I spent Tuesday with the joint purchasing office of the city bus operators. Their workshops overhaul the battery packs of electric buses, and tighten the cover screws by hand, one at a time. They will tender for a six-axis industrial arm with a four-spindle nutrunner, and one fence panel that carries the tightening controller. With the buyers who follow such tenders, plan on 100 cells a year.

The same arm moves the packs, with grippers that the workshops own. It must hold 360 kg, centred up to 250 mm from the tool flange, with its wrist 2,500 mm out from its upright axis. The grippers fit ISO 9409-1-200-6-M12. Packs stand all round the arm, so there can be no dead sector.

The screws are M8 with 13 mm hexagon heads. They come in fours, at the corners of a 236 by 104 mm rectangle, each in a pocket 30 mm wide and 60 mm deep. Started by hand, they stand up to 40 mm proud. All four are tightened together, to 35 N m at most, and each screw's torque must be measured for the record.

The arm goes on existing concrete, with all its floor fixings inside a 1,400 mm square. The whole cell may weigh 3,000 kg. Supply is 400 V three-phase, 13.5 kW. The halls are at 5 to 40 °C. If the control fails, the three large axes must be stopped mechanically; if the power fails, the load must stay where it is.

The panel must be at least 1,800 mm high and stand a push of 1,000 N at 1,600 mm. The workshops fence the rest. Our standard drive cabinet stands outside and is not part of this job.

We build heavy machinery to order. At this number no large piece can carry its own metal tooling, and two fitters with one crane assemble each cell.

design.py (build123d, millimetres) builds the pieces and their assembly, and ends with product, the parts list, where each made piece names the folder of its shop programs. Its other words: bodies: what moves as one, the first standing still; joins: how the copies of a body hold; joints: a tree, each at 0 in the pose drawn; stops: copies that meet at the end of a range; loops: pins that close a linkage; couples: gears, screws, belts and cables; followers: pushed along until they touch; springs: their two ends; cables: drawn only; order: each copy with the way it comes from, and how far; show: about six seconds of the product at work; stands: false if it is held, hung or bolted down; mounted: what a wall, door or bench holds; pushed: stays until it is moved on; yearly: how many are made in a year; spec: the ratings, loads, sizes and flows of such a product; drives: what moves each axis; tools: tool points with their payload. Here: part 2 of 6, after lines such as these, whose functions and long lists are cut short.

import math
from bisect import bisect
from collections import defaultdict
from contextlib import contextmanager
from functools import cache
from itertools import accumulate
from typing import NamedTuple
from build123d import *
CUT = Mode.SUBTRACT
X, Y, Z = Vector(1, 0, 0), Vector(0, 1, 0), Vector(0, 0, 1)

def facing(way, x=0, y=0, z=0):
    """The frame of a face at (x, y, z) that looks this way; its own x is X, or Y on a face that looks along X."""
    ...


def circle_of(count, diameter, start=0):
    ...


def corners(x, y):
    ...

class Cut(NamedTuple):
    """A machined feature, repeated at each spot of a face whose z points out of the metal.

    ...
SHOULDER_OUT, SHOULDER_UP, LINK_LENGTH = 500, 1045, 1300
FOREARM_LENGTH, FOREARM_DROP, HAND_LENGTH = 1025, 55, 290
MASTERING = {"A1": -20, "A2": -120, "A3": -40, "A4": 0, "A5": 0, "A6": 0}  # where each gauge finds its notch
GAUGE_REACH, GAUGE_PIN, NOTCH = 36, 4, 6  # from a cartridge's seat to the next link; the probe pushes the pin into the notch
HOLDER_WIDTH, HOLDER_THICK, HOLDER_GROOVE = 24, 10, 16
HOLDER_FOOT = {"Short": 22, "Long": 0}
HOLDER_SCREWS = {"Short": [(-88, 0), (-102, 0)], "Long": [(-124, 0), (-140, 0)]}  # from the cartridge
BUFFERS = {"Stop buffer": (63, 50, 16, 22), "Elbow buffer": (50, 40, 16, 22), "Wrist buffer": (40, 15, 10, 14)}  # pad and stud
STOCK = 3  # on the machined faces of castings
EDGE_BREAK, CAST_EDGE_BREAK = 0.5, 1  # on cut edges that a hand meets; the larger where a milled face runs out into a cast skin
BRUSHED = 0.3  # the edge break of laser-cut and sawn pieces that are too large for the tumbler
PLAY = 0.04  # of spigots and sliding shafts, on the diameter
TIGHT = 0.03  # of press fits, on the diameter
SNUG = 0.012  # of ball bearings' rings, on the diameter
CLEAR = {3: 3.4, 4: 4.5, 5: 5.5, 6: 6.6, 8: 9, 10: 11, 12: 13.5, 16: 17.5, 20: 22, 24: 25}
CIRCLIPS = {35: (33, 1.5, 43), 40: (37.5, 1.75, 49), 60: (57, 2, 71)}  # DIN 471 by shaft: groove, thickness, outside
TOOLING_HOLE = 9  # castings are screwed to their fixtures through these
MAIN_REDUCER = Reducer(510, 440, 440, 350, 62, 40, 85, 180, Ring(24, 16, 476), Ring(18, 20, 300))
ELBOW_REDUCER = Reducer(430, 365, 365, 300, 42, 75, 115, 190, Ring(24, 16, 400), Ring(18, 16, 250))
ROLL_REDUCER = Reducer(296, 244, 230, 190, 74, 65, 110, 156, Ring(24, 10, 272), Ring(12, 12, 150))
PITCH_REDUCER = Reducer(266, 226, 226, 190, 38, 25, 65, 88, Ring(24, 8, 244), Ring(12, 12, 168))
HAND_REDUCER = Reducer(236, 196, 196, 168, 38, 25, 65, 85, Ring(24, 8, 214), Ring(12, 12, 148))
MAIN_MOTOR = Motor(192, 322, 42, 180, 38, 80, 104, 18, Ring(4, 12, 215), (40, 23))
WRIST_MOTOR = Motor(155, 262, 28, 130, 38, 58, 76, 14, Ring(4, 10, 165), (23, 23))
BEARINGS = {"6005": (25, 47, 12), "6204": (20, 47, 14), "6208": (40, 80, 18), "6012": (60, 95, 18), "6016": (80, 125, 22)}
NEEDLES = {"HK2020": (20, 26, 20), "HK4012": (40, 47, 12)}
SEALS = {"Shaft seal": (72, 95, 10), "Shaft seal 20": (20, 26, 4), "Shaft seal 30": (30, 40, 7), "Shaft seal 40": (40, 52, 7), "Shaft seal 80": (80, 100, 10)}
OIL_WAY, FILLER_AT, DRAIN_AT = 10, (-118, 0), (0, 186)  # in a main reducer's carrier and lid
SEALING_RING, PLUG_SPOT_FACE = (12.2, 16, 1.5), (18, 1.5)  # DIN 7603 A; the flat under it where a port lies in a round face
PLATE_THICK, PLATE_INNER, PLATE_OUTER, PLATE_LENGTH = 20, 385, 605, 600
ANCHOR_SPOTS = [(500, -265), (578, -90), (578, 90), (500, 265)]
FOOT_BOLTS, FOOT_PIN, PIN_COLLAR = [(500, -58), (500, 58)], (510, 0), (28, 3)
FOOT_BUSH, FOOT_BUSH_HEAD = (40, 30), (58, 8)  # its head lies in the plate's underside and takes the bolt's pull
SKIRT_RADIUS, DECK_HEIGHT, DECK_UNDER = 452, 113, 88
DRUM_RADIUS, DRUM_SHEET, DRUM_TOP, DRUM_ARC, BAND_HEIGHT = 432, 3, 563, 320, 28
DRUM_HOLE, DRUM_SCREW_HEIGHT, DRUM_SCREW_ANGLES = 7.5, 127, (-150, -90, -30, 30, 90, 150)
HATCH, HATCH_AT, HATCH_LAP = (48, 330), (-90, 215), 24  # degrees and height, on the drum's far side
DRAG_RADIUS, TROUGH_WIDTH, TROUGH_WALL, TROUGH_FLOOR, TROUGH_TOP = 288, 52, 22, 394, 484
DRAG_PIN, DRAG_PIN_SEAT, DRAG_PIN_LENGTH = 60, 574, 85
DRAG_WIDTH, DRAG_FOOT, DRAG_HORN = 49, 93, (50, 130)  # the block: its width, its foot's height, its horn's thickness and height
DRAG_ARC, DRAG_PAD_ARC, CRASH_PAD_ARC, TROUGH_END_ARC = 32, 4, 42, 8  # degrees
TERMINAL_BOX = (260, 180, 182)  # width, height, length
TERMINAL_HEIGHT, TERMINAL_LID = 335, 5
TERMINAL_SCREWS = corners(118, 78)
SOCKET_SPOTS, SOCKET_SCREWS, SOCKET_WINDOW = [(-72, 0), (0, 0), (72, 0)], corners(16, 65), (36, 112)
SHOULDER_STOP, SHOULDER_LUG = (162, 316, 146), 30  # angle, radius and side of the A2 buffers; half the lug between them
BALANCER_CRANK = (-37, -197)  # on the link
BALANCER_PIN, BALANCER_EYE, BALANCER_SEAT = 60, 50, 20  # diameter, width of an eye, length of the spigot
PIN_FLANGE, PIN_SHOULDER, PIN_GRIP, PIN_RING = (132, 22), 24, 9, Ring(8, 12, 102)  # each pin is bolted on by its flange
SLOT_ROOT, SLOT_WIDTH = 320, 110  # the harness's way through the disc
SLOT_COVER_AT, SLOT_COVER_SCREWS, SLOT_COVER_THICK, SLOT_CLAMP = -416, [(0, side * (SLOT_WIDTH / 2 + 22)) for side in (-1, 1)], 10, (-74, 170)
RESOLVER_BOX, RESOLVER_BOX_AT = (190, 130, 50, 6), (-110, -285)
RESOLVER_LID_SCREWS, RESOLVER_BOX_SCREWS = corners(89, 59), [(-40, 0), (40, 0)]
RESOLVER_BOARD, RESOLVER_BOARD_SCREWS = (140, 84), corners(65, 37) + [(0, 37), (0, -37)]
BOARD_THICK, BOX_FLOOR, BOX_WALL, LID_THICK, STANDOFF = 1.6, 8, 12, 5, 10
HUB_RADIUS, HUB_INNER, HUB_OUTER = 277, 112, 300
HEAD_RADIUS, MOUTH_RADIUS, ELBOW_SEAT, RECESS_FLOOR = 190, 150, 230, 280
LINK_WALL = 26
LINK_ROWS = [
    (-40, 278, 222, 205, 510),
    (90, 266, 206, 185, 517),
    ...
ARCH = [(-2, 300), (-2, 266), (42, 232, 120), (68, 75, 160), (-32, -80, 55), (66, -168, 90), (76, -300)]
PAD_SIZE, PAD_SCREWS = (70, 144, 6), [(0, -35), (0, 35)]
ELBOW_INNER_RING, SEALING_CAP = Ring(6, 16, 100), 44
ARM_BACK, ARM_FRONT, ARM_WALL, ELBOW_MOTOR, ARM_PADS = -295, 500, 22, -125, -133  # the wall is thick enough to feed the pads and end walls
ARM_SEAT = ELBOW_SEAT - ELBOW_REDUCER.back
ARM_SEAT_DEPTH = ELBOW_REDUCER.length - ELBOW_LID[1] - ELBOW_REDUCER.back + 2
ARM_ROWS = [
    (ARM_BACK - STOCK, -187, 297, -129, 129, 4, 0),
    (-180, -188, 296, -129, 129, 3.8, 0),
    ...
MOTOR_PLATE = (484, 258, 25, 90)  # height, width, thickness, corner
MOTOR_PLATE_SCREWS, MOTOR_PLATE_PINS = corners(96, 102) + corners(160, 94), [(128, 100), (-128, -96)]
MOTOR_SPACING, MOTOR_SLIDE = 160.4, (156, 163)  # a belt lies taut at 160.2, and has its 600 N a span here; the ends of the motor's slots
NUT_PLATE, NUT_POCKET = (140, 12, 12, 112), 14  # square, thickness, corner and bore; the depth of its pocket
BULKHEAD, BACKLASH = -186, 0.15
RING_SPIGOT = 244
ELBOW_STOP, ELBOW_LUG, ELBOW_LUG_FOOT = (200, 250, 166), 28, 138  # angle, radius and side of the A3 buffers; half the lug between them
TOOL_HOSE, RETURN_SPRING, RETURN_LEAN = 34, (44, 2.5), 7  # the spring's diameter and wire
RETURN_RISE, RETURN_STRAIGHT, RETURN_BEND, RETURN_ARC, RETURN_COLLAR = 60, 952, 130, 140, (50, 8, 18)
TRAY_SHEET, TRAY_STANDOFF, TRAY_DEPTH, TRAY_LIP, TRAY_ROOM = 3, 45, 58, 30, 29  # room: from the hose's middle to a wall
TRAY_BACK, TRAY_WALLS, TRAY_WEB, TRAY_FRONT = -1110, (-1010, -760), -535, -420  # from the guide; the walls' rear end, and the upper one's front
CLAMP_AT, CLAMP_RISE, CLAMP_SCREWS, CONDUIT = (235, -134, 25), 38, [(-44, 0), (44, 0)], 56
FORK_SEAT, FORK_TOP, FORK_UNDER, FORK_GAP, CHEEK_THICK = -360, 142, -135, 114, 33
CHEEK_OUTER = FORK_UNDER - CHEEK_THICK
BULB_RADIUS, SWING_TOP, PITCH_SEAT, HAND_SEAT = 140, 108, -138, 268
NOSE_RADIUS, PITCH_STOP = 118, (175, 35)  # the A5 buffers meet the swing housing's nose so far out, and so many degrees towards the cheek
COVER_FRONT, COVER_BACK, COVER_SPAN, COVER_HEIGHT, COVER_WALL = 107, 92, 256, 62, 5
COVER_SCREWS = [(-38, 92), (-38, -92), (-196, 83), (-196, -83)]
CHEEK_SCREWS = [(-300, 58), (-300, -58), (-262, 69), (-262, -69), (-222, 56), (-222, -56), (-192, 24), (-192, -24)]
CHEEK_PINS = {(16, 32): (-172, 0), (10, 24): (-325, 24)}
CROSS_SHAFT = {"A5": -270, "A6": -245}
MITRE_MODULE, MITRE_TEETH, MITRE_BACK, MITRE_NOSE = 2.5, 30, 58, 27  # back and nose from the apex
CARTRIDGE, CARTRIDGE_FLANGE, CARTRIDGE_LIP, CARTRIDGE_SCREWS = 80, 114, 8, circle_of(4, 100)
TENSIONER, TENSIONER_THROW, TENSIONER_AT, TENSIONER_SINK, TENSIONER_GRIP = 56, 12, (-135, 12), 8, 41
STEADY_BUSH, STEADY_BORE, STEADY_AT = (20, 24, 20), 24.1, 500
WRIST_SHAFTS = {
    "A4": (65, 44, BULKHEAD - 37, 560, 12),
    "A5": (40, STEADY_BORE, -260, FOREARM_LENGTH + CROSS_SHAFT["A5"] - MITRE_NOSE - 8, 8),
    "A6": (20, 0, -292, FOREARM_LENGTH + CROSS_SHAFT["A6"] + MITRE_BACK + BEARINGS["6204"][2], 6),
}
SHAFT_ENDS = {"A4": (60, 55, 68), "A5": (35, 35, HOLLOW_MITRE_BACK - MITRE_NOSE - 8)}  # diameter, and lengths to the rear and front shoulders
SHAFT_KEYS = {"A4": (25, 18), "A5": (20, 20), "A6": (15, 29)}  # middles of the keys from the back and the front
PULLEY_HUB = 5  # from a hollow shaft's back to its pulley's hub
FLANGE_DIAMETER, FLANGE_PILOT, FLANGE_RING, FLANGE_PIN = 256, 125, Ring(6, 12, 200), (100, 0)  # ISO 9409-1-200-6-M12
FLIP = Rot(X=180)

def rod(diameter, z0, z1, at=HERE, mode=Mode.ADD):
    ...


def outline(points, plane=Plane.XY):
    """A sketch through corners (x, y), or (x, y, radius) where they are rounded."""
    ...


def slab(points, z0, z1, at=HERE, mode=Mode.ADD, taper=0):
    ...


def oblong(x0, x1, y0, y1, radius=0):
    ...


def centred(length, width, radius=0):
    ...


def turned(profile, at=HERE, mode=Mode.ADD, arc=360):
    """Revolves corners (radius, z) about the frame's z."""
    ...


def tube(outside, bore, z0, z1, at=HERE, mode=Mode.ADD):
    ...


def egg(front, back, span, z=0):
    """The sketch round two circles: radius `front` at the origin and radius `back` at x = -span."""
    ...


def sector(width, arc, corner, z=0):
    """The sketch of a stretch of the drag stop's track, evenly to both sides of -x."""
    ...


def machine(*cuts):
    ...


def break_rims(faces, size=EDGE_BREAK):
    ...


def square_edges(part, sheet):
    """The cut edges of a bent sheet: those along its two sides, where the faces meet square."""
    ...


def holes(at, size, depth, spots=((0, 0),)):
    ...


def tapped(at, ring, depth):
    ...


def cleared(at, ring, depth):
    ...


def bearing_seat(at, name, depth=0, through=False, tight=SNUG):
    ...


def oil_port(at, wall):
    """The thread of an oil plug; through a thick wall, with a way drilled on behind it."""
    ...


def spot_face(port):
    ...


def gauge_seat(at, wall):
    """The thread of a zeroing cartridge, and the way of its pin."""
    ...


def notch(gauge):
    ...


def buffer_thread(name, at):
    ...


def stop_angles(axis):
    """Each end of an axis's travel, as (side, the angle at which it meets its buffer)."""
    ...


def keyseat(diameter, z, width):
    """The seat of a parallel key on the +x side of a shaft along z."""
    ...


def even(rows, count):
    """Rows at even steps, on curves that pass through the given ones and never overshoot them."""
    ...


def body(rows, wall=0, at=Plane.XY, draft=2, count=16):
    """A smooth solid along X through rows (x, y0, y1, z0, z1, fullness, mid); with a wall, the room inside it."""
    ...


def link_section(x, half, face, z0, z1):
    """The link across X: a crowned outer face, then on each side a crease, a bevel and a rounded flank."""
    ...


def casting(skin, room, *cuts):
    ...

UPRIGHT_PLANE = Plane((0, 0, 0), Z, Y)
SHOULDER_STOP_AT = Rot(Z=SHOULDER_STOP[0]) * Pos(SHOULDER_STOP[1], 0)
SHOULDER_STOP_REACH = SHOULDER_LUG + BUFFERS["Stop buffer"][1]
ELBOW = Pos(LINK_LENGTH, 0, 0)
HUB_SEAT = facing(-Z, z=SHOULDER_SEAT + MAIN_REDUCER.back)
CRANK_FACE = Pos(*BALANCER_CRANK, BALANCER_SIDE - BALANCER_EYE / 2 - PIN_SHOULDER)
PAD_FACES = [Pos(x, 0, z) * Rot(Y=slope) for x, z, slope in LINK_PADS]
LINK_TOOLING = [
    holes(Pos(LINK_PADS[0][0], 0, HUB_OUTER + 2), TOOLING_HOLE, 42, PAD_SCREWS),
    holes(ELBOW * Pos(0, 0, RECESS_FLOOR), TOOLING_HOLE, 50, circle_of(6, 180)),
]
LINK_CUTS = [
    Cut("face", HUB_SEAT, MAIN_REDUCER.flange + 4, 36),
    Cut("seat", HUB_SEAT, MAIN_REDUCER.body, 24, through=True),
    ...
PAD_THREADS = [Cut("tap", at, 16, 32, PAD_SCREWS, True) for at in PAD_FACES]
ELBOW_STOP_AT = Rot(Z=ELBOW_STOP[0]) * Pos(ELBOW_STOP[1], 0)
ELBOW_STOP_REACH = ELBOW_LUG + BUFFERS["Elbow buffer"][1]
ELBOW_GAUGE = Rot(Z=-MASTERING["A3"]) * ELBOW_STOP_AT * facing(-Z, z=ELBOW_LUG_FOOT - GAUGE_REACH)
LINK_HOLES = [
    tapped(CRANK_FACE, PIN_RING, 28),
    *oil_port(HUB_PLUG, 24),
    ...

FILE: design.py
@cache
def link_skin():
    x, half, face, z0, z1 = LINK_ROWS[-1]
    turns = [math.radians(a) for a in (15, 30, 45, 60, 75, 86)]
    head = [(x + half * math.sin(a), half * math.cos(a), face * math.cos(a), z0, z1 - 48 * math.sin(a)) for a in turns]
    with BuildPart() as skin:
        add(Solid.make_loft([link_section(*row) for row in even(LINK_ROWS + head, 36)]))
        slab([*ARCH, (-100, ARCH[-1][1]), (-100, ARCH[0][1])], HUB_OUTER - 30, 570, mode=CUT)
        ring = [(0, HUB_INNER), (HUB_RADIUS, HUB_INNER, 4), (HUB_RADIUS, 196), (HUB_RADIUS + 4, 200)]
        turned([*ring, (HUB_RADIUS - 2, HUB_OUTER, 14), (235, HUB_OUTER, 60), (150, HUB_OUTER - 14, 200), (0, HUB_OUTER - 14)])
        turned(oblong(HUB_RADIUS - 10, HUB_RADIUS + 14, HUB_INNER + 1, HUB_INNER + 30, 6), Rot(Z=72), arc=40)
        for side, angle in stop_angles("A2"):  # lugs that meet the buffers squarely
            lug = [(-62, 0, 0), (14, 0, 3), (10, 32, 12), (-100, 108, 0), (-112, 92, 0)]
            slab([(x, -side * (SHOULDER_STOP_REACH + y), r) for x, y, r in lug], HUB_INNER + 2, SHOULDER_STOP[2] + 30, Rot(Z=-angle) * SHOULDER_STOP_AT)
        rod(40, 280, HUB_OUTER, Pos(*DRAIN_AT))
        for turn in (28, 72):
            turned([(0, HUB_INNER + 2), (17, HUB_INNER + 2, 4), (17, HUB_INNER + 48, 12), (0, HUB_INNER + 48)], Rot(Z=turn) * Pos(HUB_RADIUS + 4, 0))
        turned([(0, ELBOW_SEAT - 4 - STOCK), (160, ELBOW_SEAT - 4 - STOCK), (158, 270), (0, 270)], ELBOW)
        slab([(-26, ELBOW_LUG_FOOT, 5), (28, ELBOW_LUG_FOOT, 5), (70, 260), (-40, 260), (-26, 205)], -ELBOW_LUG, ELBOW_LUG, ELBOW * ELBOW_STOP_AT * Rot(X=90))
        turned([(0, STOCK), (67, STOCK), (70, -20), (0, -20)], CRANK_FACE)
        for pad in PAD_FACES:
            slab(centred(PAD_SIZE[0] + 4, PAD_SIZE[1] + 4, 12), -18, 0, pad)
        slab(centred(24, 62, 4), -14, 4, facing(Y, LINK_LENGTH + 42, HEAD_RADIUS - 6, 336), taper=5)  # a cast flat beside the elbow
        flute = [(255, 3, 527), (340, 14, 524), (560, 24, 519), (800, 15, 510), (900, 3, 505)]  # along, half width, floor
        loft([outline([(0, z), (2 * w, z + 16), (-2 * w, z + 16)], Plane.YZ.offset(x)) for x, w, z in flute], mode=CUT)
    return skin.part


@cache
def link_room():
    wall, seat, bore = LINK_WALL, HUB_SEAT.position.Z - STOCK, MAIN_REDUCER.body / 2
    rows = [(x, half - wall, face - wall, z0 + wall, z1 - wall) for x, half, face, z0, z1 in [*LINK_ROWS[:-1], (1190, 183, 165, 233, 431)]]
    floor = RECESS_FLOOR + STOCK
    with BuildPart() as room:
        add(Solid.make_loft([link_section(*row) for row in even([(-70, *rows[0][1:]), *rows[1:]], 14)]))
        turned([(0, 0), (HUB_RADIUS - 6, 0), (HUB_RADIUS - 6, HUB_OUTER + 1, 20), (0, HUB_OUTER + 1)], mode=CUT)
        rod(2 * (MOUTH_RADIUS + wall), 200, 480, ELBOW, CUT)
        boss = [(0, floor + 10), (72, floor + 10), (76, floor - 10), (104, floor - 10), (108, floor)]
        turned([*boss, (MOUTH_RADIUS - 4, floor, 5), (MOUTH_RADIUS + 11, 480), (0, 480)], ELBOW)
        slab(centred(150, 96, 40), 1090, 1190, facing(X, z=362))  # the conduit's way into the recess
        rod(38, 200, floor + 20, ELBOW)
        turned([(74, 200), (106, 200), (104, ELBOW_SEAT + 8, 4), (76, ELBOW_SEAT + 8, 4)], ELBOW)
        pilot = [(0, 90), (254, 90), (254, seat), (bore - STOCK, seat), (bore - STOCK, seat + 20), (bore + 4, seat + 27)]
        turned([*pilot, (bore + 4, 264, 18), (0, 264)])
        rod(PIN_FLANGE[0], 248, 290, Pos(*BALANCER_CRANK), CUT)
        rod(BALANCER_PIN - 2 * STOCK, 1 - BALANCER_SEAT, 20, CRANK_FACE)
    return room.part


def make_link_arm():
    return casting(link_skin(), link_room(), *LINK_CUTS, *PAD_THREADS, *LINK_TOOLING, *LINK_HOLES)


# Forearm

ARM_REAR = facing(-X, ARM_BACK, FOREARM_DROP)
ARM_NOSE, ARM_NOSE_RADIUS = facing(X, ARM_FRONT, FOREARM_DROP), ARM_ROWS[-1][4]
CLAMP_FACE = facing(-Y, *CLAMP_AT) * Rot(Y=13) * Rot(X=-8)
BEARING_CLAMPS = Cut("tap", facing(-X, BULKHEAD, FOREARM_DROP), 6, 16, circle_of(3, 108))
ARM_SIDE = facing(-Z, 0, FOREARM_DROP, ARM_PADS)
LOAD_PAD = facing(-Y, -230, -200)
LOAD_PAD_CORE = (60, 60, 14)  # the pad is cored out from inside
DRESS_PAD = Pos(355, FOREARM_DROP) * Rot(X=-32) * facing(-Y, y=-162)
# Through these each motor belt is led onto its pulley, and its span is plucked to read the tension
BELT_PORTS = Cut("seat", ARM_SIDE, SEALING_CAP, ARM_WALL + 10, [(-208, 80), (-238, -80)], True)
TRAY_THREADS = Cut("tap", ARM_SIDE, 6, 14, [(x, y) for x in (-278, -170) for y in (-40, 125)])
ARM_CUTS = [
    BELT_PORTS,
    Cut("face", ARM_REAR, (520, 280), STOCK + 1),
    Cut("tap", ARM_REAR, 10, 22, MOTOR_PLATE_SCREWS),
    Cut("ream", ARM_REAR, 10, 14, MOTOR_PLATE_PINS),
    Cut("face", facing(-X, BULKHEAD, FOREARM_DROP), 136, STOCK + 1),
    bearing_seat(BEARING_CLAMPS.at, "6012", tight=TIGHT),
    BEARING_CLAMPS,
    Cut("face", ARM_NOSE, 310, STOCK + 1),
    Cut("seat", ARM_NOSE, RING_SPIGOT, 7),
    tapped(ARM_NOSE, ROLL_REDUCER.case, 23),
    Cut("face", Pos(0, 0, ARM_SEAT), ELBOW_REDUCER.flange + 16, 24),
    Cut("seat", Pos(0, 0, ARM_SEAT), ELBOW_REDUCER.body, ARM_SEAT_DEPTH),
    tapped(Pos(0, 0, ARM_SEAT), ELBOW_REDUCER.case, 33),
    Cut("face", facing(-Z, z=ELBOW_MOTOR), 270, 8),
    Cut("seat", facing(-Z, z=ELBOW_MOTOR), MAIN_MOTOR.pilot, 6),
    tapped(facing(-Z, z=ELBOW_MOTOR), MAIN_MOTOR.screws, 25),
]
CLAMP_THREADS = Cut("tap", CLAMP_FACE, 8, ARM_WALL + 5, CLAMP_SCREWS, True)
GUIDE_SCREWS, GUIDE_RISE, GUIDE_EYE = [(-25, 0), (25, 0)], 42, 40
GUIDE_THREADS = Cut("tap", facing(-Z, 400, FOREARM_DROP + 30, -150) * Rot(Z=RETURN_LEAN), 6, 14, GUIDE_SCREWS)
RETURN_AT = GUIDE_THREADS.at * Pos(-RETURN_COLLAR[2], 0, RETURN_RISE)
TRAY_AT = GUIDE_THREADS.at * Pos(0, 0, GUIDE_THREADS.at.position.Z - ARM_PADS + TRAY_STANDOFF)
ARM_HOLES = [CLAMP_THREADS, GUIDE_THREADS, TRAY_THREADS, *gauge_seat(ELBOW_GAUGE, ARM_WALL + 14)]
ARM_TOOLING = [  # through the far wall and through the bulkhead
    holes(facing(-Z, 0, FOREARM_DROP, ELBOW_MOTOR - 4), TOOLING_HOLE, ARM_WALL + 4, circle_of(2, 290)),
    holes(facing(-X, BULKHEAD + 6, FOREARM_DROP), TOOLING_HOLE, 20, corners(96, 30)),
]
ARM_HEEL = facing(-Z, ARM_BACK + 9, FOREARM_DROP, ARM_PADS)  # a cast foot is milled off here


@cache
def forearm_skin():
    with BuildPart() as skin:
        add(body(ARM_ROWS))
        motor = [(0, ELBOW_MOTOR - STOCK), (130 - STOCK, ELBOW_MOTOR - STOCK), (130 + CAST_EDGE_BREAK, ELBOW_MOTOR + CAST_EDGE_BREAK), (140, -95), (190, -20, 60)]
        turned([*motor, (224, 45, 40), (222, ARM_SEAT + STOCK), (0, ARM_SEAT + STOCK)])
        for side, angle in stop_angles("A3"):  # anvils for the link's buffers
            anvil = [(-60, 0, 0), (24, 0, 4), (-4, 44, 20), (-54, 72, 4), (-84, 54, 0)]
            slab([(x, -side * (ELBOW_STOP_REACH + y), r) for x, y, r in anvil], 55, ELBOW_STOP[2] + 22, Rot(Z=-angle) * ELBOW_STOP_AT)
        slab(oblong(-40, 16, -16, 16, 14), 0, -30, ELBOW_GAUGE)
        rod(ELBOW_REDUCER.flange + 22, ARM_SEAT + 23, 200, mode=CUT)
        for turn in (-58, -66):  # two lugs on the elbow's rim
            slab(oblong(212, 238, -9, 9, 4), ARM_SEAT - 20, ARM_SEAT + 19, Rot(Z=turn), taper=2)
        slab(centred(116, 44, 10), -25, 0, CLAMP_FACE)
        slab(oblong(330, 480, FOREARM_DROP - 40, FOREARM_DROP + 52, 12), -116, -150, taper=5)  # pad for the hose's guide
        slab(centred(22, 180, 6), -14, 0, ARM_HEEL, taper=3)
        for cut, radius in ((BELT_PORTS, SEALING_CAP / 2 + 6), (TRAY_THREADS, 9)):
            for at in cut.places():
                turned([(0, 0), (radius - CAST_EDGE_BREAK, 0), (radius, -CAST_EDGE_BREAK), (radius + 2, -14), (0, -14)], at)
        slab(centred(110, 100, 12), -30, 0, LOAD_PAD)  # pad for a supplementary load
        slab(centred(130, 32, 8), -42, 0, DRESS_PAD)  # pad for a dress pack
    return skin.part


@cache
def forearm_room():
    axis = facing(X, 0, FOREARM_DROP)
    with BuildPart() as room:
        add(body([(ARM_BACK + 32, *ARM_ROWS[0][1:]), *ARM_ROWS[1:-1], (ARM_FRONT - 36, *ARM_ROWS[-1][1:])], ARM_WALL, count=18))
        rod(470, ARM_SEAT - 45, 200, mode=CUT)
        rod(ELBOW_REDUCER.body + 20, ARM_SEAT - ARM_SEAT_DEPTH - 8, 200, mode=CUT)
        rod(256, -200, ELBOW_MOTOR + 36, mode=CUT)
        rod(700, BULKHEAD + 6, BULKHEAD + 26, axis, CUT)
        rod(130, BULKHEAD - STOCK, BULKHEAD + 10, axis, CUT)
        rod(84, BULKHEAD - 10, BULKHEAD + 40, axis)
        rod(146, ARM_BACK, BULKHEAD - STOCK, axis)  # room for the pulleys
        rod(ELBOW_REDUCER.body - 2 * STOCK - 20, 30, 100)
        rod(ELBOW_REDUCER.body - 2 * STOCK, ARM_SEAT - ARM_SEAT_DEPTH + 1, 170)
        rod(160, -170, -60)
        rod(228, ARM_FRONT - 50, ARM_FRONT + 40, axis)
        rod(218, -45, 40, ARM_REAR)
        slab(centred(*LOAD_PAD_CORE), -ARM_WALL, -2 * ARM_WALL - STOCK, LOAD_PAD * Pos(8, 0), taper=-20)
        slab(centred(sum(MOTOR_SLIDE) + 134, 134, 66), -62, 40, ARM_REAR)
        for at in BELT_PORTS.places():
            rod(SEALING_CAP - 2 * STOCK, -BELT_PORTS.depth, 15, at)
    return room.part


def make_forearm():
    milled = casting(forearm_skin(), forearm_room(), *ARM_CUTS, *ARM_TOOLING)
    with BuildPart() as arm:
        add(milled)
        break_rims(arm.faces().filter_by(Plane.YZ).sort_by(Axis.X)[:1], BRUSHED)
        turned([(ARM_NOSE_RADIUS - CAST_EDGE_BREAK + r, z) for r, z in ((-1, 1), (STOCK, 1), (STOCK, -STOCK))], ARM_NOSE, CUT)
        machine(*ARM_HOLES)
    return arm.part


# Wrist fork

FORK_REAR = facing(-X, FORK_SEAT - 4)
# height, back, front, sides, fullness, parting
FORK_ROWS = [
    (FORK_UNDER - STOCK, -345, -149, -98, 98, 2.8, 0),
    (-100, -348, -156, -106, 106, 2.3, 0),
    (-50, -354, -164, -115, 115, 2, 0),
    (0, -356, -165, -118, 118, 2, 0),
    (55, -354, -162, -113, 113, 2, 0),
    (95, -348, -140, -101, 101, 2.3, 0),
    (125, -340, -85, -86, 86, 2.8, 0),
]


def tensioner_seat(face, above):
    """above: the height of the metal over the seat."""
    seat = face * Pos(*TENSIONER_AT, -TENSIONER_SINK)
    return Cut("pocket", seat * Pos(0, 0, above), 34, above), Cut("tap", seat, 10, 17)


SNAP_RING = (86.6, 1.6, 3.3)  # of the 6208 NR: diameter, and from and to behind its face
FORK_FLANGE, FORK_OUTLINE = 122, (COVER_FRONT + 3, COVER_BACK + 3, COVER_SPAN)
ROLL_GAUGE = Rot(X=195) * Pos(FORK_SEAT, 0, FORK_FLANGE + GAUGE_REACH)
FORK_GUIDE_THREADS = Cut("tap", facing(-Y, -304, -121, -30), 6, 14, GUIDE_SCREWS)
FORK_FILLER = facing(-Y, -284, -121, 8)
WRIST_BUFFERS = [
    Rot(Z=angle) * Rot(X=-side * PITCH_STOP[1]) * facing(-side * Y, PITCH_STOP[0], side * (NOSE_RADIUS + BUFFERS["Wrist buffer"][1])) for side, angle in stop_angles("A5")
]
FORK_HOLES = [
    FORK_GUIDE_THREADS,
    *oil_port(FORK_FILLER, 45),
    *[buffer_thread("Wrist buffer", at) for at in WRIST_BUFFERS],
    notch(Rot(X=-MASTERING["A4"]) * ROLL_GAUGE),
]
FORK_TOOLING = holes(Pos(0, 0, FORK_TOP - 6), TOOLING_HOLE, 40, [(x, y) for x in (-76, -112) for y in (-52, 0, 52)])
FORK_CUTS = [
    Cut("face", Pos(-125, 0, FORK_TOP), (480, 230), STOCK + 1),
    Cut("seat", Pos(0, 0, FORK_TOP), CARTRIDGE, FORK_TOP - FORK_GAP + 1, through=True),
    Cut("seat", Pos(CROSS_SHAFT["A6"], 0, FORK_TOP), CARTRIDGE, 50, through=True),
    Cut("tap", Pos(0, 0, FORK_TOP), 6, 14, [(x + dx, y) for dx in (0, CROSS_SHAFT["A6"]) for x, y in CARTRIDGE_SCREWS] + COVER_SCREWS),
    *tensioner_seat(Pos(0, 0, FORK_TOP), 2),
    Cut("face", facing(-Z, -245, 0, FORK_UNDER), (220, 220), STOCK + 1),
    Cut("seat", facing(-Z, CROSS_SHAFT["A5"], 0, FORK_UNDER), CARTRIDGE, 44, through=True),
    Cut("tap", facing(-Z, z=FORK_UNDER), 12, 23, CHEEK_SCREWS),
    *[Cut("ream", facing(-Z, z=FORK_UNDER), d, length / 2 + 2, [spot]) for (d, length), spot in CHEEK_PINS.items()],
    Cut("face", FORK_REAR, 256, STOCK + 1),
    Cut("seat", FORK_REAR, ROLL_REDUCER.hub, 4),
    bearing_seat(facing(-X, FORK_SEAT), "6208", 36, True),
    Cut("pocket", facing(-X, FORK_SEAT), SNAP_RING[0] + 1.4, SNAP_RING[2]),
    tapped(facing(-X, FORK_SEAT), ROLL_REDUCER.carrier, 24),
    bearing_seat(facing(-X, CROSS_SHAFT["A6"] + MITRE_BACK + 1), "6204", BEARINGS["6204"][2] - 1),
    Cut("pocket", facing(-X, CROSS_SHAFT["A6"] + MITRE_BACK), 36, BEARINGS["6204"][2] + 1.5),
]


@cache
def fork_skin():
    with BuildPart() as skin:
        extrude(egg(*FORK_OUTLINE, FORK_GAP), FORK_TOP + STOCK - FORK_GAP)
        fillet(skin.edges().group_by(Axis.Z)[0], 8)
        add(body(FORK_ROWS, at=UPRIGHT_PLANE))
        slab(oblong(-180, -64, -66, 66, 14), FORK_TOP + STOCK, FORK_TOOLING.at.position.Z, mode=CUT, taper=10)
        turned([(0, STOCK), (FORK_FLANGE, STOCK), (FORK_FLANGE, -30, 200), (108, -110), (0, -110)], FORK_REAR)
        slab(oblong(-38, 38, -16, 54, 10), -25, 0, FORK_GUIDE_THREADS.at, taper=3)
        for at in WRIST_BUFFERS:
            turned([(0, 0), (21, 0), (26, -32), (0, -32)], at)
            turned([(0, 0), (21, 0), (40, 20), (0, 20)], at, CUT)
    return skin.part


@cache
def fork_room():
    with BuildPart() as room:
        slab([(-326, -78, 25), (-235, -88, 40), (-186, -38, 12), (-186, 38, 12), (-235, 88, 40), (-326, 78, 25)], -50, 50)
        slab(oblong(-322, -192, -68, 68, 50), -96, 98)
        rod(CARTRIDGE - 2 * STOCK, 0, FORK_TOP + 30, Pos(CROSS_SHAFT["A6"], 0))
        rod(CARTRIDGE - 2 * STOCK, FORK_UNDER - 30, 0, Pos(CROSS_SHAFT["A5"], 0))
        rod(CARTRIDGE - 2 * STOCK, FORK_GAP - 20, FORK_TOP + 30)
        rod(BEARINGS["6208"][1] - 2 * STOCK, -60, 30, FORK_REAR)
    return room.part


def make_wrist_fork():
    milled = casting(fork_skin(), fork_room(), *FORK_CUTS, FORK_TOOLING)
    with BuildPart() as fork:
        add(milled)
        flats = fork.faces().filter_by(GeomType.PLANE)
        break_rims([flats.sort_by(Axis.Z)[-1], flats.sort_by(Axis.X)[0]], CAST_EDGE_BREAK)
        machine(*FORK_HOLES)
    return fork.part


# Swing housing

SWING_SEAT = facing(-Z, z=PITCH_SEAT + PITCH_REDUCER.back)
SWING_NOSE = facing(X, HAND_SEAT - HAND_REDUCER.back)
SWING_PORTS = Cut("tap", Pos(0, 0, SWING_TOP), 12, 16, circle_of(6, 162)[1:], pitch=1.5)
HAND_GAUGE = Rot(X=180) * Pos(HAND_LENGTH - 10, 0, FLANGE_DIAMETER / 2 + GAUGE_REACH)
HAND_GAUGE_THREADS = Cut("tap", HAND_GAUGE * Pos(0, 0, -HOLDER_THICK - HOLDER_FOOT["Short"]), 6, 12, HOLDER_SCREWS["Short"])
PITCH_GAUGE = Rot(Z=236) * facing(-Z, BULB_RADIUS - 1.3, 0, CHEEK_OUTER)
SWING_NOTCH = notch(Rot(Z=-MASTERING["A5"]) * PITCH_GAUGE)
SWING_TOOLING = holes(SWING_PORTS.at, TOOLING_HOLE, 68, SWING_PORTS.spots)
SWING_FILLER = Cut("tap", facing(-Z, 157, 0, -112), 12, 20, through=True, pitch=1.5)
SWING_OIL_WAYS = holes(facing(X, FORK_TOP + STOCK), OIL_WAY, 55, circle_of(2, 140))  # oil and air pass between nose and bulb
TRUNNION_SEAL = Cut("seat", Pos(0, 0, SWING_TOP - BEARINGS["6016"][2]), SEALS["Shaft seal 80"][1], SEALS["Shaft seal 80"][2] + 1)
SWING_CUTS = [
    Cut("pocket", SWING_FILLER.at * Pos(0, 0, 7), 20, 7),
    SWING_FILLER,
    Cut("face", SWING_SEAT, PITCH_REDUCER.flange + 3, 60),
    Cut("seat", SWING_SEAT, PITCH_REDUCER.body, 25),
    tapped(SWING_SEAT, PITCH_REDUCER.case, 16),
    bearing_seat(Pos(0, 0, SWING_TOP), "6016"),
    TRUNNION_SEAL,
    Cut("face", SWING_NOSE, 250, STOCK + 1),
    Cut("seat", SWING_NOSE, HAND_REDUCER.body, 23),
    tapped(SWING_NOSE, HAND_REDUCER.case, 16),
    Cut("face", facing(X, FORK_TOP), CARTRIDGE_FLANGE + 10, STOCK + 1),
    Cut("seat", facing(X, FORK_TOP), CARTRIDGE, 72, through=True),
    Cut("tap", facing(X, FORK_TOP), 6, 14, CARTRIDGE_SCREWS),
]


@cache
def swing_skin():
    skirt = FORK_UNDER + 3
    with BuildPart() as skin:
        bulb = [(0, skirt), (BULB_RADIUS + 3, skirt), (BULB_RADIUS + 9, 22, 85), (99, 66, 20)]
        turned([*bulb, (96, SWING_TOP, 6), (0, SWING_TOP)], Rot(Z=180))
        turned([(0, STOCK), (NOSE_RADIUS, STOCK), (NOSE_RADIUS, -38, 80), (103, -95, 80), (88, -170), (0, -170)], SWING_NOSE)
        slab(oblong(162, 184, -28, 28, 6), 100, 127)
        slab(oblong(136, 165, -17, 17, 5), 100, 122)
        slab(oblong(-111, -79, -14, 14, 8), -23, 0, HAND_GAUGE_THREADS.at, taper=1)
    return skin.part

@cache
def swing_room():
    seat, pitch, bore = SWING_SEAT.position.Z - STOCK, PITCH_REDUCER.body / 2 - STOCK, HAND_REDUCER.body / 2 - STOCK
    flange = PITCH_REDUCER.flange / 2 - 2
    with BuildPart() as room:
        skirt = [(0, -160), (flange, -160), (flange, seat), (pitch, seat), (pitch, -44), (120, -38, 6)]
        turned([*skirt, (122, 10, 40), (73, 55, 12), (66, 68, 6), (45, 70), (45, 89), (59, 89), (59, 140), (0, 140)], Rot(Z=180))
        rod(122, 72, 150, facing(X), CUT)
        rod(CARTRIDGE - 2 * STOCK, 40, 160, facing(X))
        turned([(0, FORK_TOP + STOCK), (bore, FORK_TOP + STOCK, 12), (bore, 240), (0, 240)], facing(X))
    return room.part


def make_swing_housing():
    return casting(swing_skin(), swing_room(), *SWING_CUTS, SWING_TOOLING, SWING_PORTS, SWING_OIL_WAYS, SWING_NOTCH, HAND_GAUGE_THREADS)


# Wrist cover

COVER_SEAT, COVER_STOCK = 12, 2
COVER_HOLES = holes(FLIP, CLEAR[6], COVER_SEAT + COVER_STOCK, COVER_SCREWS)
COVER_CUTS = [Cut("face", facing(-Z, -125), (480, 230), COVER_STOCK + 1), Cut("pocket", Pos(0, 0, COVER_SEAT + 3), 12, 3, COVER_SCREWS)]


def cover_dome(inset, bottom):
    lean = math.tan(math.radians(8))
    with BuildPart() as dome:
        levels = (bottom, COVER_HEIGHT - inset)
        loft([egg(COVER_FRONT - inset - z * lean, COVER_BACK - inset - z * lean, COVER_SPAN, z) for z in levels], ruled=True)
        fillet(dome.edges().group_by(Axis.Z)[-1], 46 - inset)
    return dome.part


def cover_notch(spot, radius, z0, z1, taper):
    side = math.copysign(1, spot[1])
    slab([(-radius, -side * radius, radius - 1), (radius, -side * radius, radius - 1), (radius, side * 30), (-radius, side * 30)], z0, z1, Pos(*spot), CUT, taper)


@cache
def cover_skin():
    dome = cover_dome(0, -COVER_STOCK)
    with BuildPart() as skin:
        add(dome)
        for spot in COVER_SCREWS:
            cover_notch(spot, 8, COVER_SEAT + COVER_STOCK, COVER_HEIGHT, -3)
    return skin.part


@cache
def cover_room():
    dome = cover_dome(COVER_WALL, -COVER_STOCK - 1)
    with BuildPart() as room:
        add(dome)
        for spot in COVER_SCREWS:
            cover_notch(spot, 8 + COVER_WALL, -COVER_STOCK - 2, COVER_HEIGHT, -3)
    return room.part


def make_wrist_cover():
    return casting(cover_skin(), cover_room(), *COVER_CUTS, COVER_HOLES)


# Pieces on the base and the column


def lathe_piece(profile, *cuts):
    with BuildPart() as piece:
        turned(profile)
        machine(*cuts)
    return piece.part


def plate_piece(points, thickness, *cuts, edge=0):
    with BuildPart() as piece:
        slab(points, 0, thickness)
        if edge:
            break_rims(piece.faces().filter_by(Plane.XY), edge)
        machine(*cuts)
    return piece.part


PLATE_MIDDLE = (PLATE_INNER + PLATE_OUTER) / 2
PLATE_FACE = Pos(-PLATE_MIDDLE, 0, PLATE_THICK)
FLOOR_PLATE_CUTS = [
    holes(PLATE_FACE, CLEAR[16], PLATE_THICK, ANCHOR_SPOTS),
    Cut("ream", PLATE_FACE, 20, PLATE_THICK, [FOOT_PIN], True),
]
FOOT_BUSH_SEATS = Cut("pocket", Pos(-PLATE_MIDDLE, 0) * FLIP, FOOT_BUSH_HEAD[0] + 1, FOOT_BUSH_HEAD[1], FOOT_BOLTS)


def floor_plate(*cuts, edge=0):
    bushes = holes(PLATE_FACE, FOOT_BUSH[0] + 0.4, PLATE_THICK, FOOT_BOLTS)
    return plate_piece(centred(PLATE_OUTER - PLATE_INNER, PLATE_LENGTH, 6), PLATE_THICK, bushes, *cuts, edge=edge)


def make_floor_plate():
    return floor_plate(*FLOOR_PLATE_CUTS, FOOT_BUSH_SEATS, edge=EDGE_BREAK)


FOOT_BUSH_THREAD = Cut("tap", Pos(0, 0, FOOT_BUSH[1]), 24, FOOT_BUSH[1], through=True)
FOOT_BUSH_PROFILE = [  # the head stays clear of the floor, with room for the tacks that keep it from turning
    *[(0, 1), (FOOT_BUSH_HEAD[0] / 2, 1), (FOOT_BUSH_HEAD[0] / 2, FOOT_BUSH_HEAD[1]), (FOOT_BUSH[0] / 2, FOOT_BUSH_HEAD[1])],
    *[(FOOT_BUSH[0] / 2, FOOT_BUSH[1] - 1), (FOOT_BUSH[0] / 2 - 1, FOOT_BUSH[1]), (0, FOOT_BUSH[1])],
]


def make_foot_bush():
    return lathe_piece(FOOT_BUSH_PROFILE, FOOT_BUSH_THREAD)


HATCH_LAP_ARC = round(math.degrees(HATCH_LAP / DRUM_RADIUS))
HATCH_OPENING = (HATCH[0] - 2 * HATCH_LAP_ARC, HATCH[1] - 2 * HATCH_LAP)
HATCH_SPOTS = [(turn, HATCH[1] / 2 + z) for turn, z in corners((HATCH[0] - HATCH_LAP_ARC) / 2, (HATCH[1] - HATCH_LAP) / 2)]
HATCH_PLACE = Rot(Z=HATCH_AT[0]) * Pos(0, 0, HATCH_AT[1] - HATCH[1] / 2)
HATCH_THREADS = [Cut("tap", HATCH_PLACE * Rot(Z=turn) * facing(X, DRUM_RADIUS, 0, z), 4, DRUM_SHEET + 1, through=True) for turn, z in HATCH_SPOTS]


def make_cable_drum():
    with BuildPart() as drum:
        turned(oblong(DRUM_RADIUS - DRUM_SHEET, DRUM_RADIUS, 0, DRUM_TOP - DECK_HEIGHT), Rot(Z=-DRUM_ARC / 2), arc=DRUM_ARC)
        turned(oblong(DRUM_RADIUS - 6, DRUM_RADIUS + 1, HATCH_LAP, HATCH[1] - HATCH_LAP), HATCH_PLACE * Rot(Z=-HATCH_OPENING[0] / 2), CUT, HATCH_OPENING[0])
        for turn in DRUM_SCREW_ANGLES:
            machine(holes(Rot(Z=turn) * facing(X, DRUM_RADIUS + 1, 0, DRUM_SCREW_HEIGHT - DECK_HEIGHT), DRUM_HOLE, 6))
        machine(*HATCH_THREADS)
    return drum.part


def make_drum_hatch():
    with BuildPart() as hatch:
        turned(oblong(DRUM_RADIUS, DRUM_RADIUS + DRUM_SHEET, 0, HATCH[1]), Rot(Z=-HATCH[0] / 2), arc=HATCH[0])
        break_rims(hatch.faces().filter_by(GeomType.CYLINDER), BRUSHED)
        for turn, z in HATCH_SPOTS:
            machine(holes(Rot(Z=turn) * facing(X, DRUM_RADIUS + DRUM_SHEET + 1, 0, z), CLEAR[5], 6))
    return hatch.part


DRAG_STEPS = [Cut("face", Pos(-DRAG_RADIUS, side * (DRAG_HORN[0] / 2 + 40), DRAG_FOOT), (90, 80), DRAG_HORN[1] - DRAG_FOOT) for side in (-1, 1)]


def make_drag_block():
    with BuildPart() as block:
        extrude(sector(DRAG_WIDTH, DRAG_ARC, 4), DRAG_HORN[1], dir=Z)
        machine(*DRAG_STEPS)
    return block.part


def holder_cuts(size):
    """The short one stands on a foot; a groove lets the long one sit on a round face."""
    end, under, foot = HOLDER_SCREWS[size][1][0], facing(-Z, z=-HOLDER_THICK), HOLDER_FOOT[size]
    groove = Cut("face", under * Pos(end / 2, 0, -1), (HOLDER_WIDTH + 4 - end, HOLDER_GROOVE), 1)
    relief = Cut("face", under * Pos(-34, 0), (90, 100), foot)
    screw_holes = holes(under * Pos(0, 0, foot), CLEAR[6], HOLDER_THICK + foot, HOLDER_SCREWS[size])
    return [relief if foot else groove, screw_holes, Cut("tap", under, 10, HOLDER_THICK, through=True)]


def gauge_holder(size):
    with BuildPart() as holder:
        slab(oblong(HOLDER_SCREWS[size][1][0] - 8, 8, -HOLDER_WIDTH / 2, HOLDER_WIDTH / 2), -HOLDER_THICK - HOLDER_FOOT[size], 0)
        machine(*holder_cuts(size))
    return holder.part


def make_short_gauge_holder():
    return gauge_holder("Short")


def make_long_gauge_holder():
    return gauge_holder("Long")


def make_drum_band():
    with BuildPart() as band:
        turned(oblong(DRUM_RADIUS, DRUM_RADIUS + DRUM_SHEET, 0, BAND_HEIGHT, EDGE_BREAK), Rot(Z=-DRUM_ARC / 2), arc=DRUM_ARC)
    return band.part


def make_terminal_box():
    width, height, length = TERMINAL_BOX
    x, y = width / 2 - 8, height / 2 - 8
    corner = [(x, y - 16, 3), (x - 16, y - 16, 11), (x - 16, y, 3)]  # round a screw channel
    room = [(sx * u, sy * v, r) for sx, sy in corners(1, 1) for u, v, r in corner[:: sx * sy]]
    with BuildPart() as box:
        slab(centred(width, height, 12), 0, length)
        slab(room, 0, length, mode=CUT)
        machine(holes(Pos(0, 0, length), 10, length, TERMINAL_SCREWS))
    return box.part


SOCKET_THREADS = Cut("tap", Pos(0, 0, TERMINAL_LID), 4, TERMINAL_LID, [(x + u, v) for x, _ in SOCKET_SPOTS for u, v in SOCKET_SCREWS], True)


def make_connector_plate():
    face = Pos(0, 0, TERMINAL_LID)
    windows = Cut("pocket", face, (*SOCKET_WINDOW, 3), TERMINAL_LID, SOCKET_SPOTS)
    return plate_piece(centred(*TERMINAL_BOX[:2], 12), TERMINAL_LID, windows, holes(face, CLEAR[8], TERMINAL_LID, TERMINAL_SCREWS), SOCKET_THREADS)


SLOT_COVER_HOLES = holes(Pos(0, 0, SLOT_COVER_THICK), CLEAR[8], SLOT_COVER_THICK, SLOT_COVER_SCREWS)
SLOT_CLAMP_THREADS = Cut("tap", Pos(*SLOT_CLAMP, SLOT_COVER_THICK), 8, SLOT_COVER_THICK, CLAMP_SCREWS, True)


def make_slot_cover():  # its arm carries the conduit's clamp
    (x, y), end = SLOT_CLAMP, SLOT_COVER_SCREWS[1][1] + 15
    gap = [(16, -SLOT_WIDTH / 2 - 4, 3), (-18, -SLOT_WIDTH / 2 - 4, 20), (-18, SLOT_WIDTH / 2 + 4, 20), (16, SLOT_WIDTH / 2 + 4, 3)]
    rim = [(16, -end, 6), *gap, (16, end, 20), (x + 56, y + 20, 6), (x - 56, y + 20, 6), (x - 56, y - 20, 6), (-36, SLOT_WIDTH / 2 + 2, 20), (-36, -end, 20)]
    return plate_piece(rim, SLOT_COVER_THICK, SLOT_COVER_HOLES, SLOT_CLAMP_THREADS)


GLAND_SPOTS = [(x, 0) for x in (-54, -18, 18, 54)]
GLAND_THREADS = Cut("tap", facing(-Y, 0, -RESOLVER_BOX[1] / 2, 33), 16, BOX_WALL, GLAND_SPOTS, True, 1.5)
RESOLVER_BOX_CUTS = [
    Cut("pocket", Pos(0, 0, RESOLVER_BOX[2]), (RESOLVER_BOX[0] - 2 * BOX_WALL, RESOLVER_BOX[1] - 2 * BOX_WALL, 12), RESOLVER_BOX[2] - BOX_FLOOR),
    Cut("tap", Pos(0, 0, RESOLVER_BOX[2]), 4, 9, RESOLVER_LID_SCREWS),
    Cut("tap", FLIP, 3, BOX_FLOOR, RESOLVER_BOARD_SCREWS, True),
    holes(FLIP, CLEAR[6], BOX_FLOOR, RESOLVER_BOX_SCREWS),
]


def make_resolver_box():
    return plate_piece(centred(*RESOLVER_BOX[:2], RESOLVER_BOX[3]), RESOLVER_BOX[2], *RESOLVER_BOX_CUTS, GLAND_THREADS)


def make_resolver_box_lid():
    return plate_piece(centred(*RESOLVER_BOX[:2], RESOLVER_BOX[3]), LID_THICK, holes(Pos(0, 0, LID_THICK), CLEAR[4], LID_THICK, RESOLVER_LID_SCREWS))


def make_resolver_board():
    return plate_piece(centred(*RESOLVER_BOARD), BOARD_THICK, holes(Pos(0, 0, BOARD_THICK), 3.2, BOARD_THICK, RESOLVER_BOARD_SCREWS))


PIN_END = PIN_SHOULDER + BALANCER_EYE + 0.5
PIN_SEAT, PIN_JOURNAL = (BALANCER_PIN - PLAY) / 2, (BALANCER_PIN - 2 * PLAY) / 2
PIN_ROOT = [
    *[(0, -BALANCER_SEAT), (PIN_SEAT - 1, -BALANCER_SEAT), (PIN_SEAT, 1 - BALANCER_SEAT), (PIN_SEAT, 0)],
    *[(PIN_FLANGE[0] / 2 - EDGE_BREAK, 0), (PIN_FLANGE[0] / 2, EDGE_BREAK), (PIN_FLANGE[0] / 2, PIN_FLANGE[1] - EDGE_BREAK)],
    *[(PIN_FLANGE[0] / 2 - EDGE_BREAK, PIN_FLANGE[1]), (38, PIN_FLANGE[1]), (38, PIN_SHOULDER)],
]
BALANCER_PIN_PROFILE = [*PIN_ROOT, (PIN_JOURNAL, PIN_SHOULDER), (PIN_JOURNAL, PIN_END - 1), (PIN_JOURNAL - 1, PIN_END), (0, PIN_END)]
DRAG_PIN_PROFILE = [*PIN_ROOT, (DRAG_PIN / 2, PIN_SHOULDER + 14), (DRAG_PIN / 2, DRAG_PIN_LENGTH - 1), (DRAG_PIN / 2 - 1, DRAG_PIN_LENGTH), (0, DRAG_PIN_LENGTH)]
BALANCER_PIN_THREAD = Cut("tap", Pos(0, 0, PIN_END), 16, 28)
PIN_FLANGE_CUTS = [Cut("pocket", Pos(0, 0, PIN_FLANGE[1]), 19, PIN_FLANGE[1] - PIN_GRIP, PIN_RING.spots), cleared(FLIP, PIN_RING, PIN_FLANGE[1])]


def make_balancer_pin():
    return lathe_piece(BALANCER_PIN_PROFILE, BALANCER_PIN_THREAD, *PIN_FLANGE_CUTS)


def make_drag_pin():
    return lathe_piece(DRAG_PIN_PROFILE, *PIN_FLANGE_CUTS)


def make_retaining_plate():
    return lathe_piece(oblong(CLEAR[16] / 2, 40, 0, PAD_SIZE[2]))


def make_link_pad():
    return plate_piece(centred(*PAD_SIZE[:2], 10), PAD_SIZE[2], holes(Pos(0, 0, PAD_SIZE[2]), CLEAR[16], PAD_SIZE[2], PAD_SCREWS))


# Wrist drive in the forearm

MOTOR_SPOTS = {"A4": (-MOTOR_SPACING, 0), "A5": (MOTOR_SPACING, 0), "A6": (0, 0)}
MOTOR_PLATE_FACE = Pos(0, 0, MOTOR_PLATE[2])
# Each outer motor is screwed through slots to a nut plate, which a jack screw draws outward to tension the belt
SLIDE_MIDDLES, SLIDE_LENGTH = circle_of(2, sum(MOTOR_SLIDE)), MOTOR_SLIDE[1] - MOTOR_SLIDE[0]
NUT_POCKETS = Cut("pocket", FLIP, (NUT_PLATE[0] + SLIDE_LENGTH + 1, NUT_PLATE[0] + 1, NUT_PLATE[2]), NUT_POCKET, SLIDE_MIDDLES)
JACK_HOLES = [holes(facing(side * X, side * MOTOR_PLATE[0] / 2, 0, NUT_POCKET - NUT_PLATE[1] / 2), 7, 10) for side in (-1, 1)]
NUT_PLATE_THREADS = [
    Cut("tap", Pos(0, 0, NUT_PLATE[1]), WRIST_MOTOR.screws.thread, NUT_PLATE[1], WRIST_MOTOR.screws.spots, True),
    Cut("tap", facing(X, NUT_PLATE[0] / 2, 0, NUT_PLATE[1] / 2), 6, (NUT_PLATE[0] - NUT_PLATE[3]) / 2 + 1, through=True),
]


def motor_slots(width, spots=((0, 0),)):
    return Cut("pocket", MOTOR_PLATE_FACE, (width + SLIDE_LENGTH, width, width / 2), MOTOR_PLATE[2] - NUT_POCKET + 0.5, [(x + u, v) for x, _ in SLIDE_MIDDLES for u, v in spots])


MOTOR_PLATE_CUTS = [
    Cut("seat", MOTOR_PLATE_FACE, WRIST_MOTOR.pilot, MOTOR_PLATE[2], through=True),
    motor_slots(WRIST_MOTOR.pilot),
    motor_slots(CLEAR[10], WRIST_MOTOR.screws.spots),
    Cut("tap", MOTOR_PLATE_FACE, 10, MOTOR_PLATE[2], WRIST_MOTOR.screws.spots, True),
    holes(MOTOR_PLATE_FACE, CLEAR[10], MOTOR_PLATE[2], MOTOR_PLATE_SCREWS),
    Cut("ream", MOTOR_PLATE_FACE, 10, MOTOR_PLATE[2], MOTOR_PLATE_PINS[:1], True),
    Cut("pocket", MOTOR_PLATE_FACE * Pos(*MOTOR_PLATE_PINS[1]) * Rot(Z=37), (12, 10 + PLAY, 5 + PLAY / 2), MOTOR_PLATE[2] + 0.3),
]


def make_motor_plate():
    return plate_piece(centred(*MOTOR_PLATE[:2], MOTOR_PLATE[3]), MOTOR_PLATE[2], NUT_POCKETS, *MOTOR_PLATE_CUTS, *JACK_HOLES, edge=EDGE_BREAK)


def make_nut_plate():
    square, thickness, corner, bore = NUT_PLATE
    return plate_piece(centred(square, square, corner), thickness, holes(FLIP, bore, thickness), *NUT_PLATE_THREADS)


def in_tray(cut):
    return [tuple((TRAY_AT.inverse() * at).position)[:2] for at in cut.places()]


TRAY_LOW, TRAY_HIGH = TRAY_SHEET - TRAY_ROOM, 2 * RETURN_BEND + TRAY_ROOM - TRAY_SHEET  # where the bends begin
TRAY_LAND = 5  # the rim runs square to a bend for so far
TRAY_OUTLINE = [
    *[(TRAY_WALLS[0], TRAY_LOW), (TRAY_FRONT, TRAY_LOW), (TRAY_FRONT, 18, 6), (TRAY_WEB, 18, 20), (TRAY_WEB, 130, 20), (TRAY_WEB - 5, 240, 15)],
    *[(TRAY_WALLS[1] + 60, 255, 30), (TRAY_WALLS[1], TRAY_HIGH - TRAY_LAND, 3), (TRAY_WALLS[1], TRAY_HIGH), (TRAY_WALLS[0], TRAY_HIGH)],
    *[(TRAY_WALLS[0], TRAY_HIGH - TRAY_LAND, 3), (TRAY_BACK, TRAY_HIGH - 90, 40), (TRAY_BACK, TRAY_LOW + 90, 40), (TRAY_WALLS[0], TRAY_LOW + TRAY_LAND, 3)],
]
TRAY_HOLES = [holes(Pos(0, 0, TRAY_SHEET), size, TRAY_SHEET, in_tray(cut)) for size, cut in ((7, TRAY_THREADS), (SEALING_CAP + 8, BELT_PORTS))]


def make_hose_tray():
    sheet, top = TRAY_SHEET, TRAY_DEPTH + TRAY_SHEET
    with BuildPart() as tray:
        slab(TRAY_OUTLINE, 0, sheet)
        for y, z, turn, front in ((TRAY_LOW, 2 * sheet, 180, TRAY_FRONT), (TRAY_LOW, TRAY_DEPTH, 90, TRAY_FRONT), (TRAY_HIGH, 2 * sheet, 270, TRAY_WALLS[1])):
            turned(oblong(sheet, 2 * sheet, TRAY_WALLS[0], front), facing(X, 0, y, z) * Rot(Z=turn), arc=90)
        slab(oblong(TRAY_LOW - 2 * sheet, TRAY_LOW - sheet, 2 * sheet, TRAY_DEPTH), TRAY_WALLS[0], TRAY_FRONT, facing(X))
        slab(oblong(TRAY_LOW, TRAY_LOW + TRAY_LIP, top, top + sheet), TRAY_WALLS[0], TRAY_FRONT, facing(X))
        slab(oblong(TRAY_HIGH + sheet, TRAY_HIGH + 2 * sheet, 2 * sheet, TRAY_DEPTH), *TRAY_WALLS, facing(X))
        machine(*TRAY_HOLES)
        chamfer(square_edges(tray.part, sheet), BRUSHED)
    return tray.part


MOTOR_SHOULDER, MOTOR_KEY = 6, 10


def shaft_length(axis):
    return WRIST_SHAFTS[axis][3] - WRIST_SHAFTS[axis][2]


def shaft_keyseats(axis):
    back, front = SHAFT_KEYS[axis]
    return [keyseat(SHAFT_ENDS.get(axis, WRIST_SHAFTS[axis])[0], z, WRIST_SHAFTS[axis][4]) for z in (back, shaft_length(axis) - front)]


def shaft_circlips(axis):
    """The size of each circlip, and where the pulley or bearing in front of it begins."""
    return {
        "A4": [(60, PULLEY_HUB)],
        "A5": [(35, PULLEY_HUB), (40, shaft_length(axis) - SHAFT_ENDS["A5"][2] - BEARINGS["6208"][2])],
        "A6": [],
    }[axis]


def shaft_grooves(axis):
    return [(CIRCLIPS[d][0], z - CIRCLIPS[d][1] - 0.1, z) for d, z in shaft_circlips(axis)]


# Diameter, start and end of the needle bearing's seat in the outer shaft, and of the seal's in the middle one
SHAFT_SEATS = {
    "A4": (NEEDLES["HK4012"][1], 0, NEEDLES["HK4012"][2]),
    "A5": (SEALS["Shaft seal 20"][1], shaft_length("A5") - SEALS["Shaft seal 20"][2], shaft_length("A5")),
}


# The A6 bevel gear is pressed on against a cross pin, and the bearing against the gear
GEAR_PIN = (4, 26)
GEAR_PIN_AT = shaft_length("A6") - BEARINGS["6204"][2] - MITRE_BACK + MITRE_NOSE - GEAR_PIN[0] / 2
SHAFT_HOLES = {
    "A5": [holes(facing(X, WRIST_SHAFTS["A5"][0] / 2 + 0.5, 0, STEADY_AT - STEADY_BUSH[2] / 2), 3, 10)],  # the bush's retaining compound is injected here
    "A6": [Cut("ream", facing(X, WRIST_SHAFTS["A6"][0] / 2 + 0.5, 0, GEAR_PIN_AT), GEAR_PIN[0], WRIST_SHAFTS["A6"][0] + 1, through=True)],
}


def wrist_shaft(axis):
    with BuildPart() as shaft:
        turned(wrist_shaft_profile(axis))
        if axis in SHAFT_SEATS:
            rod(*SHAFT_SEATS[axis], mode=CUT)
        for groove in shaft_grooves(axis):
            tube(WRIST_SHAFTS[axis][0] + 2, *groove, mode=CUT)
        machine(*shaft_keyseats(axis), *SHAFT_HOLES.get(axis, ()))
    return shaft.part


def wrist_shaft_profile(axis):
    (outside, bore), length = WRIST_SHAFTS[axis][:2], shaft_length(axis)
    end, *shoulders = SHAFT_ENDS.get(axis, (outside, 0, 0))
    radius, seat = (outside + SNUG * (axis != "A4")) / 2, (end + SNUG) / 2
    back, front = ([(seat - 0.5, 0), (seat, 0.5), *[(seat, z), (radius - 0.5, z), (radius, z + 0.5)] * bool(z)] for z in shoulders)
    return [*back, *[(r, length - z) for r, z in front[::-1]], (bore / 2, length), (bore / 2, 0)]


def make_outer_shaft():
    return wrist_shaft("A4")


def make_middle_shaft():
    return wrist_shaft("A5")


def make_inner_shaft():
    return wrist_shaft("A6")


# Wrist

RING_LENGTH = FOREARM_LENGTH + FORK_SEAT - ROLL_REDUCER.back - ARM_FRONT
RING_PILOT, RING_BORE, RING_OUTSIDE = (RING_SPIGOT - 2 * PLAY) / 2, ROLL_REDUCER.body / 2, ROLL_REDUCER.flange / 2
WRIST_RING_PROFILE = [
    *[(RING_BORE, -6), (RING_PILOT - 1, -6), (RING_PILOT, -5), (RING_PILOT, 0), (RING_OUTSIDE - 1, 0), (RING_OUTSIDE, 1)],
    *[(RING_OUTSIDE, RING_LENGTH - 1), (RING_OUTSIDE - 1, RING_LENGTH), (RING_BORE + 1, RING_LENGTH), (RING_BORE, RING_LENGTH - 1)],
]
RING_AT = ARM_NOSE * Rot(Z=45)
RING_PORTS = [oil_port(facing(side * X, side * (RING_OUTSIDE - PLUG_SPOT_FACE[1]), 0, 11), RING_OUTSIDE - RING_BORE)[0] for side in (-1, 1)]
RING_HOLDER = ROLL_GAUGE * Pos(0, 0, math.sqrt(RING_OUTSIDE**2 - HOLDER_GROOVE**2 / 4) - RING_OUTSIDE)
RING_GAUGE_THREADS = Cut("tap", RING_AT.inverse() * Pos(FOREARM_LENGTH, FOREARM_DROP) * ROLL_GAUGE * Pos(0, 0, -HOLDER_THICK), 6, 12, HOLDER_SCREWS["Long"])
WRIST_RING_HOLES = cleared(Pos(0, 0, RING_LENGTH), ROLL_REDUCER.case, RING_LENGTH)


def make_wrist_ring():
    return lathe_piece(WRIST_RING_PROFILE, WRIST_RING_HOLES, *map(spot_face, RING_PORTS), *RING_PORTS, RING_GAUGE_THREADS)


ROLL_SEAL, SEAL_PLATE_THICK = SEALS["Shaft seal"], 12  # it closes the roll reducer's oil room
SEAL_PLATE_RIM, SEAL_PLATE_BORE = RING_BORE - 2 * PLAY, ROLL_SEAL[1] / 2
SEAL_PLATE_PROFILE = [
    *[(40, 0), (SEAL_PLATE_RIM, 0), (SEAL_PLATE_RIM, SEAL_PLATE_THICK - 1), (SEAL_PLATE_RIM - 1, SEAL_PLATE_THICK)],
    *[(SEAL_PLATE_BORE + 1, SEAL_PLATE_THICK), (SEAL_PLATE_BORE, SEAL_PLATE_THICK - 1), (SEAL_PLATE_BORE, 2), (40, 2)],
]


def make_seal_plate():
    return lathe_piece(SEAL_PLATE_PROFILE)


CHEEK_FACE, CHEEK_SINK, CHEEK_ROUND = Pos(0, 0, CHEEK_THICK), 13, 12
CHEEK_OUTLINE = (BULB_RADIUS + 4, COVER_BACK + CHEEK_ROUND, COVER_SPAN)
CHEEK_BOLTS = PITCH_REDUCER.carrier.spots + CHEEK_SCREWS
CHEEK_CUTS = [
    Cut("seat", FLIP, PITCH_REDUCER.hub, FORK_UNDER - PITCH_SEAT),
    *[Cut("seat" if d > 10 else "ream", FLIP, d, length / 2 + 2, [(x, -y)]) for (d, length), (x, y) in CHEEK_PINS.items()],
    Cut("seat", facing(-Z, z=FORK_UNDER - PITCH_SEAT), CARTRIDGE, PITCH_SEAT - CHEEK_OUTER, through=True),
    Cut("seat", facing(-Z, CROSS_SHAFT["A5"]), CARTRIDGE, CHEEK_THICK, through=True),
    Cut("pocket", CHEEK_FACE, 19, CHEEK_SINK, CHEEK_BOLTS),
    holes(CHEEK_FACE, CLEAR[12], CHEEK_THICK, CHEEK_BOLTS),
    *gauge_seat(facing(-Z, z=FORK_UNDER).inverse() * PITCH_GAUGE, CHEEK_THICK),
    *tensioner_seat(CHEEK_FACE, TENSIONER_SINK),
    Cut("pocket", CHEEK_FACE * Pos(FORK_SEAT - 4.5, 0) * Rot(Z=90), (120, 30, 11), CHEEK_THICK + 0.3),  # a flat that passes the A4 gauge
    Cut("tap", CHEEK_FACE, 6, 14, [(x + dx, y) for dx in (0, CROSS_SHAFT["A5"]) for x, y in CARTRIDGE_SCREWS] + COVER_SCREWS),
]
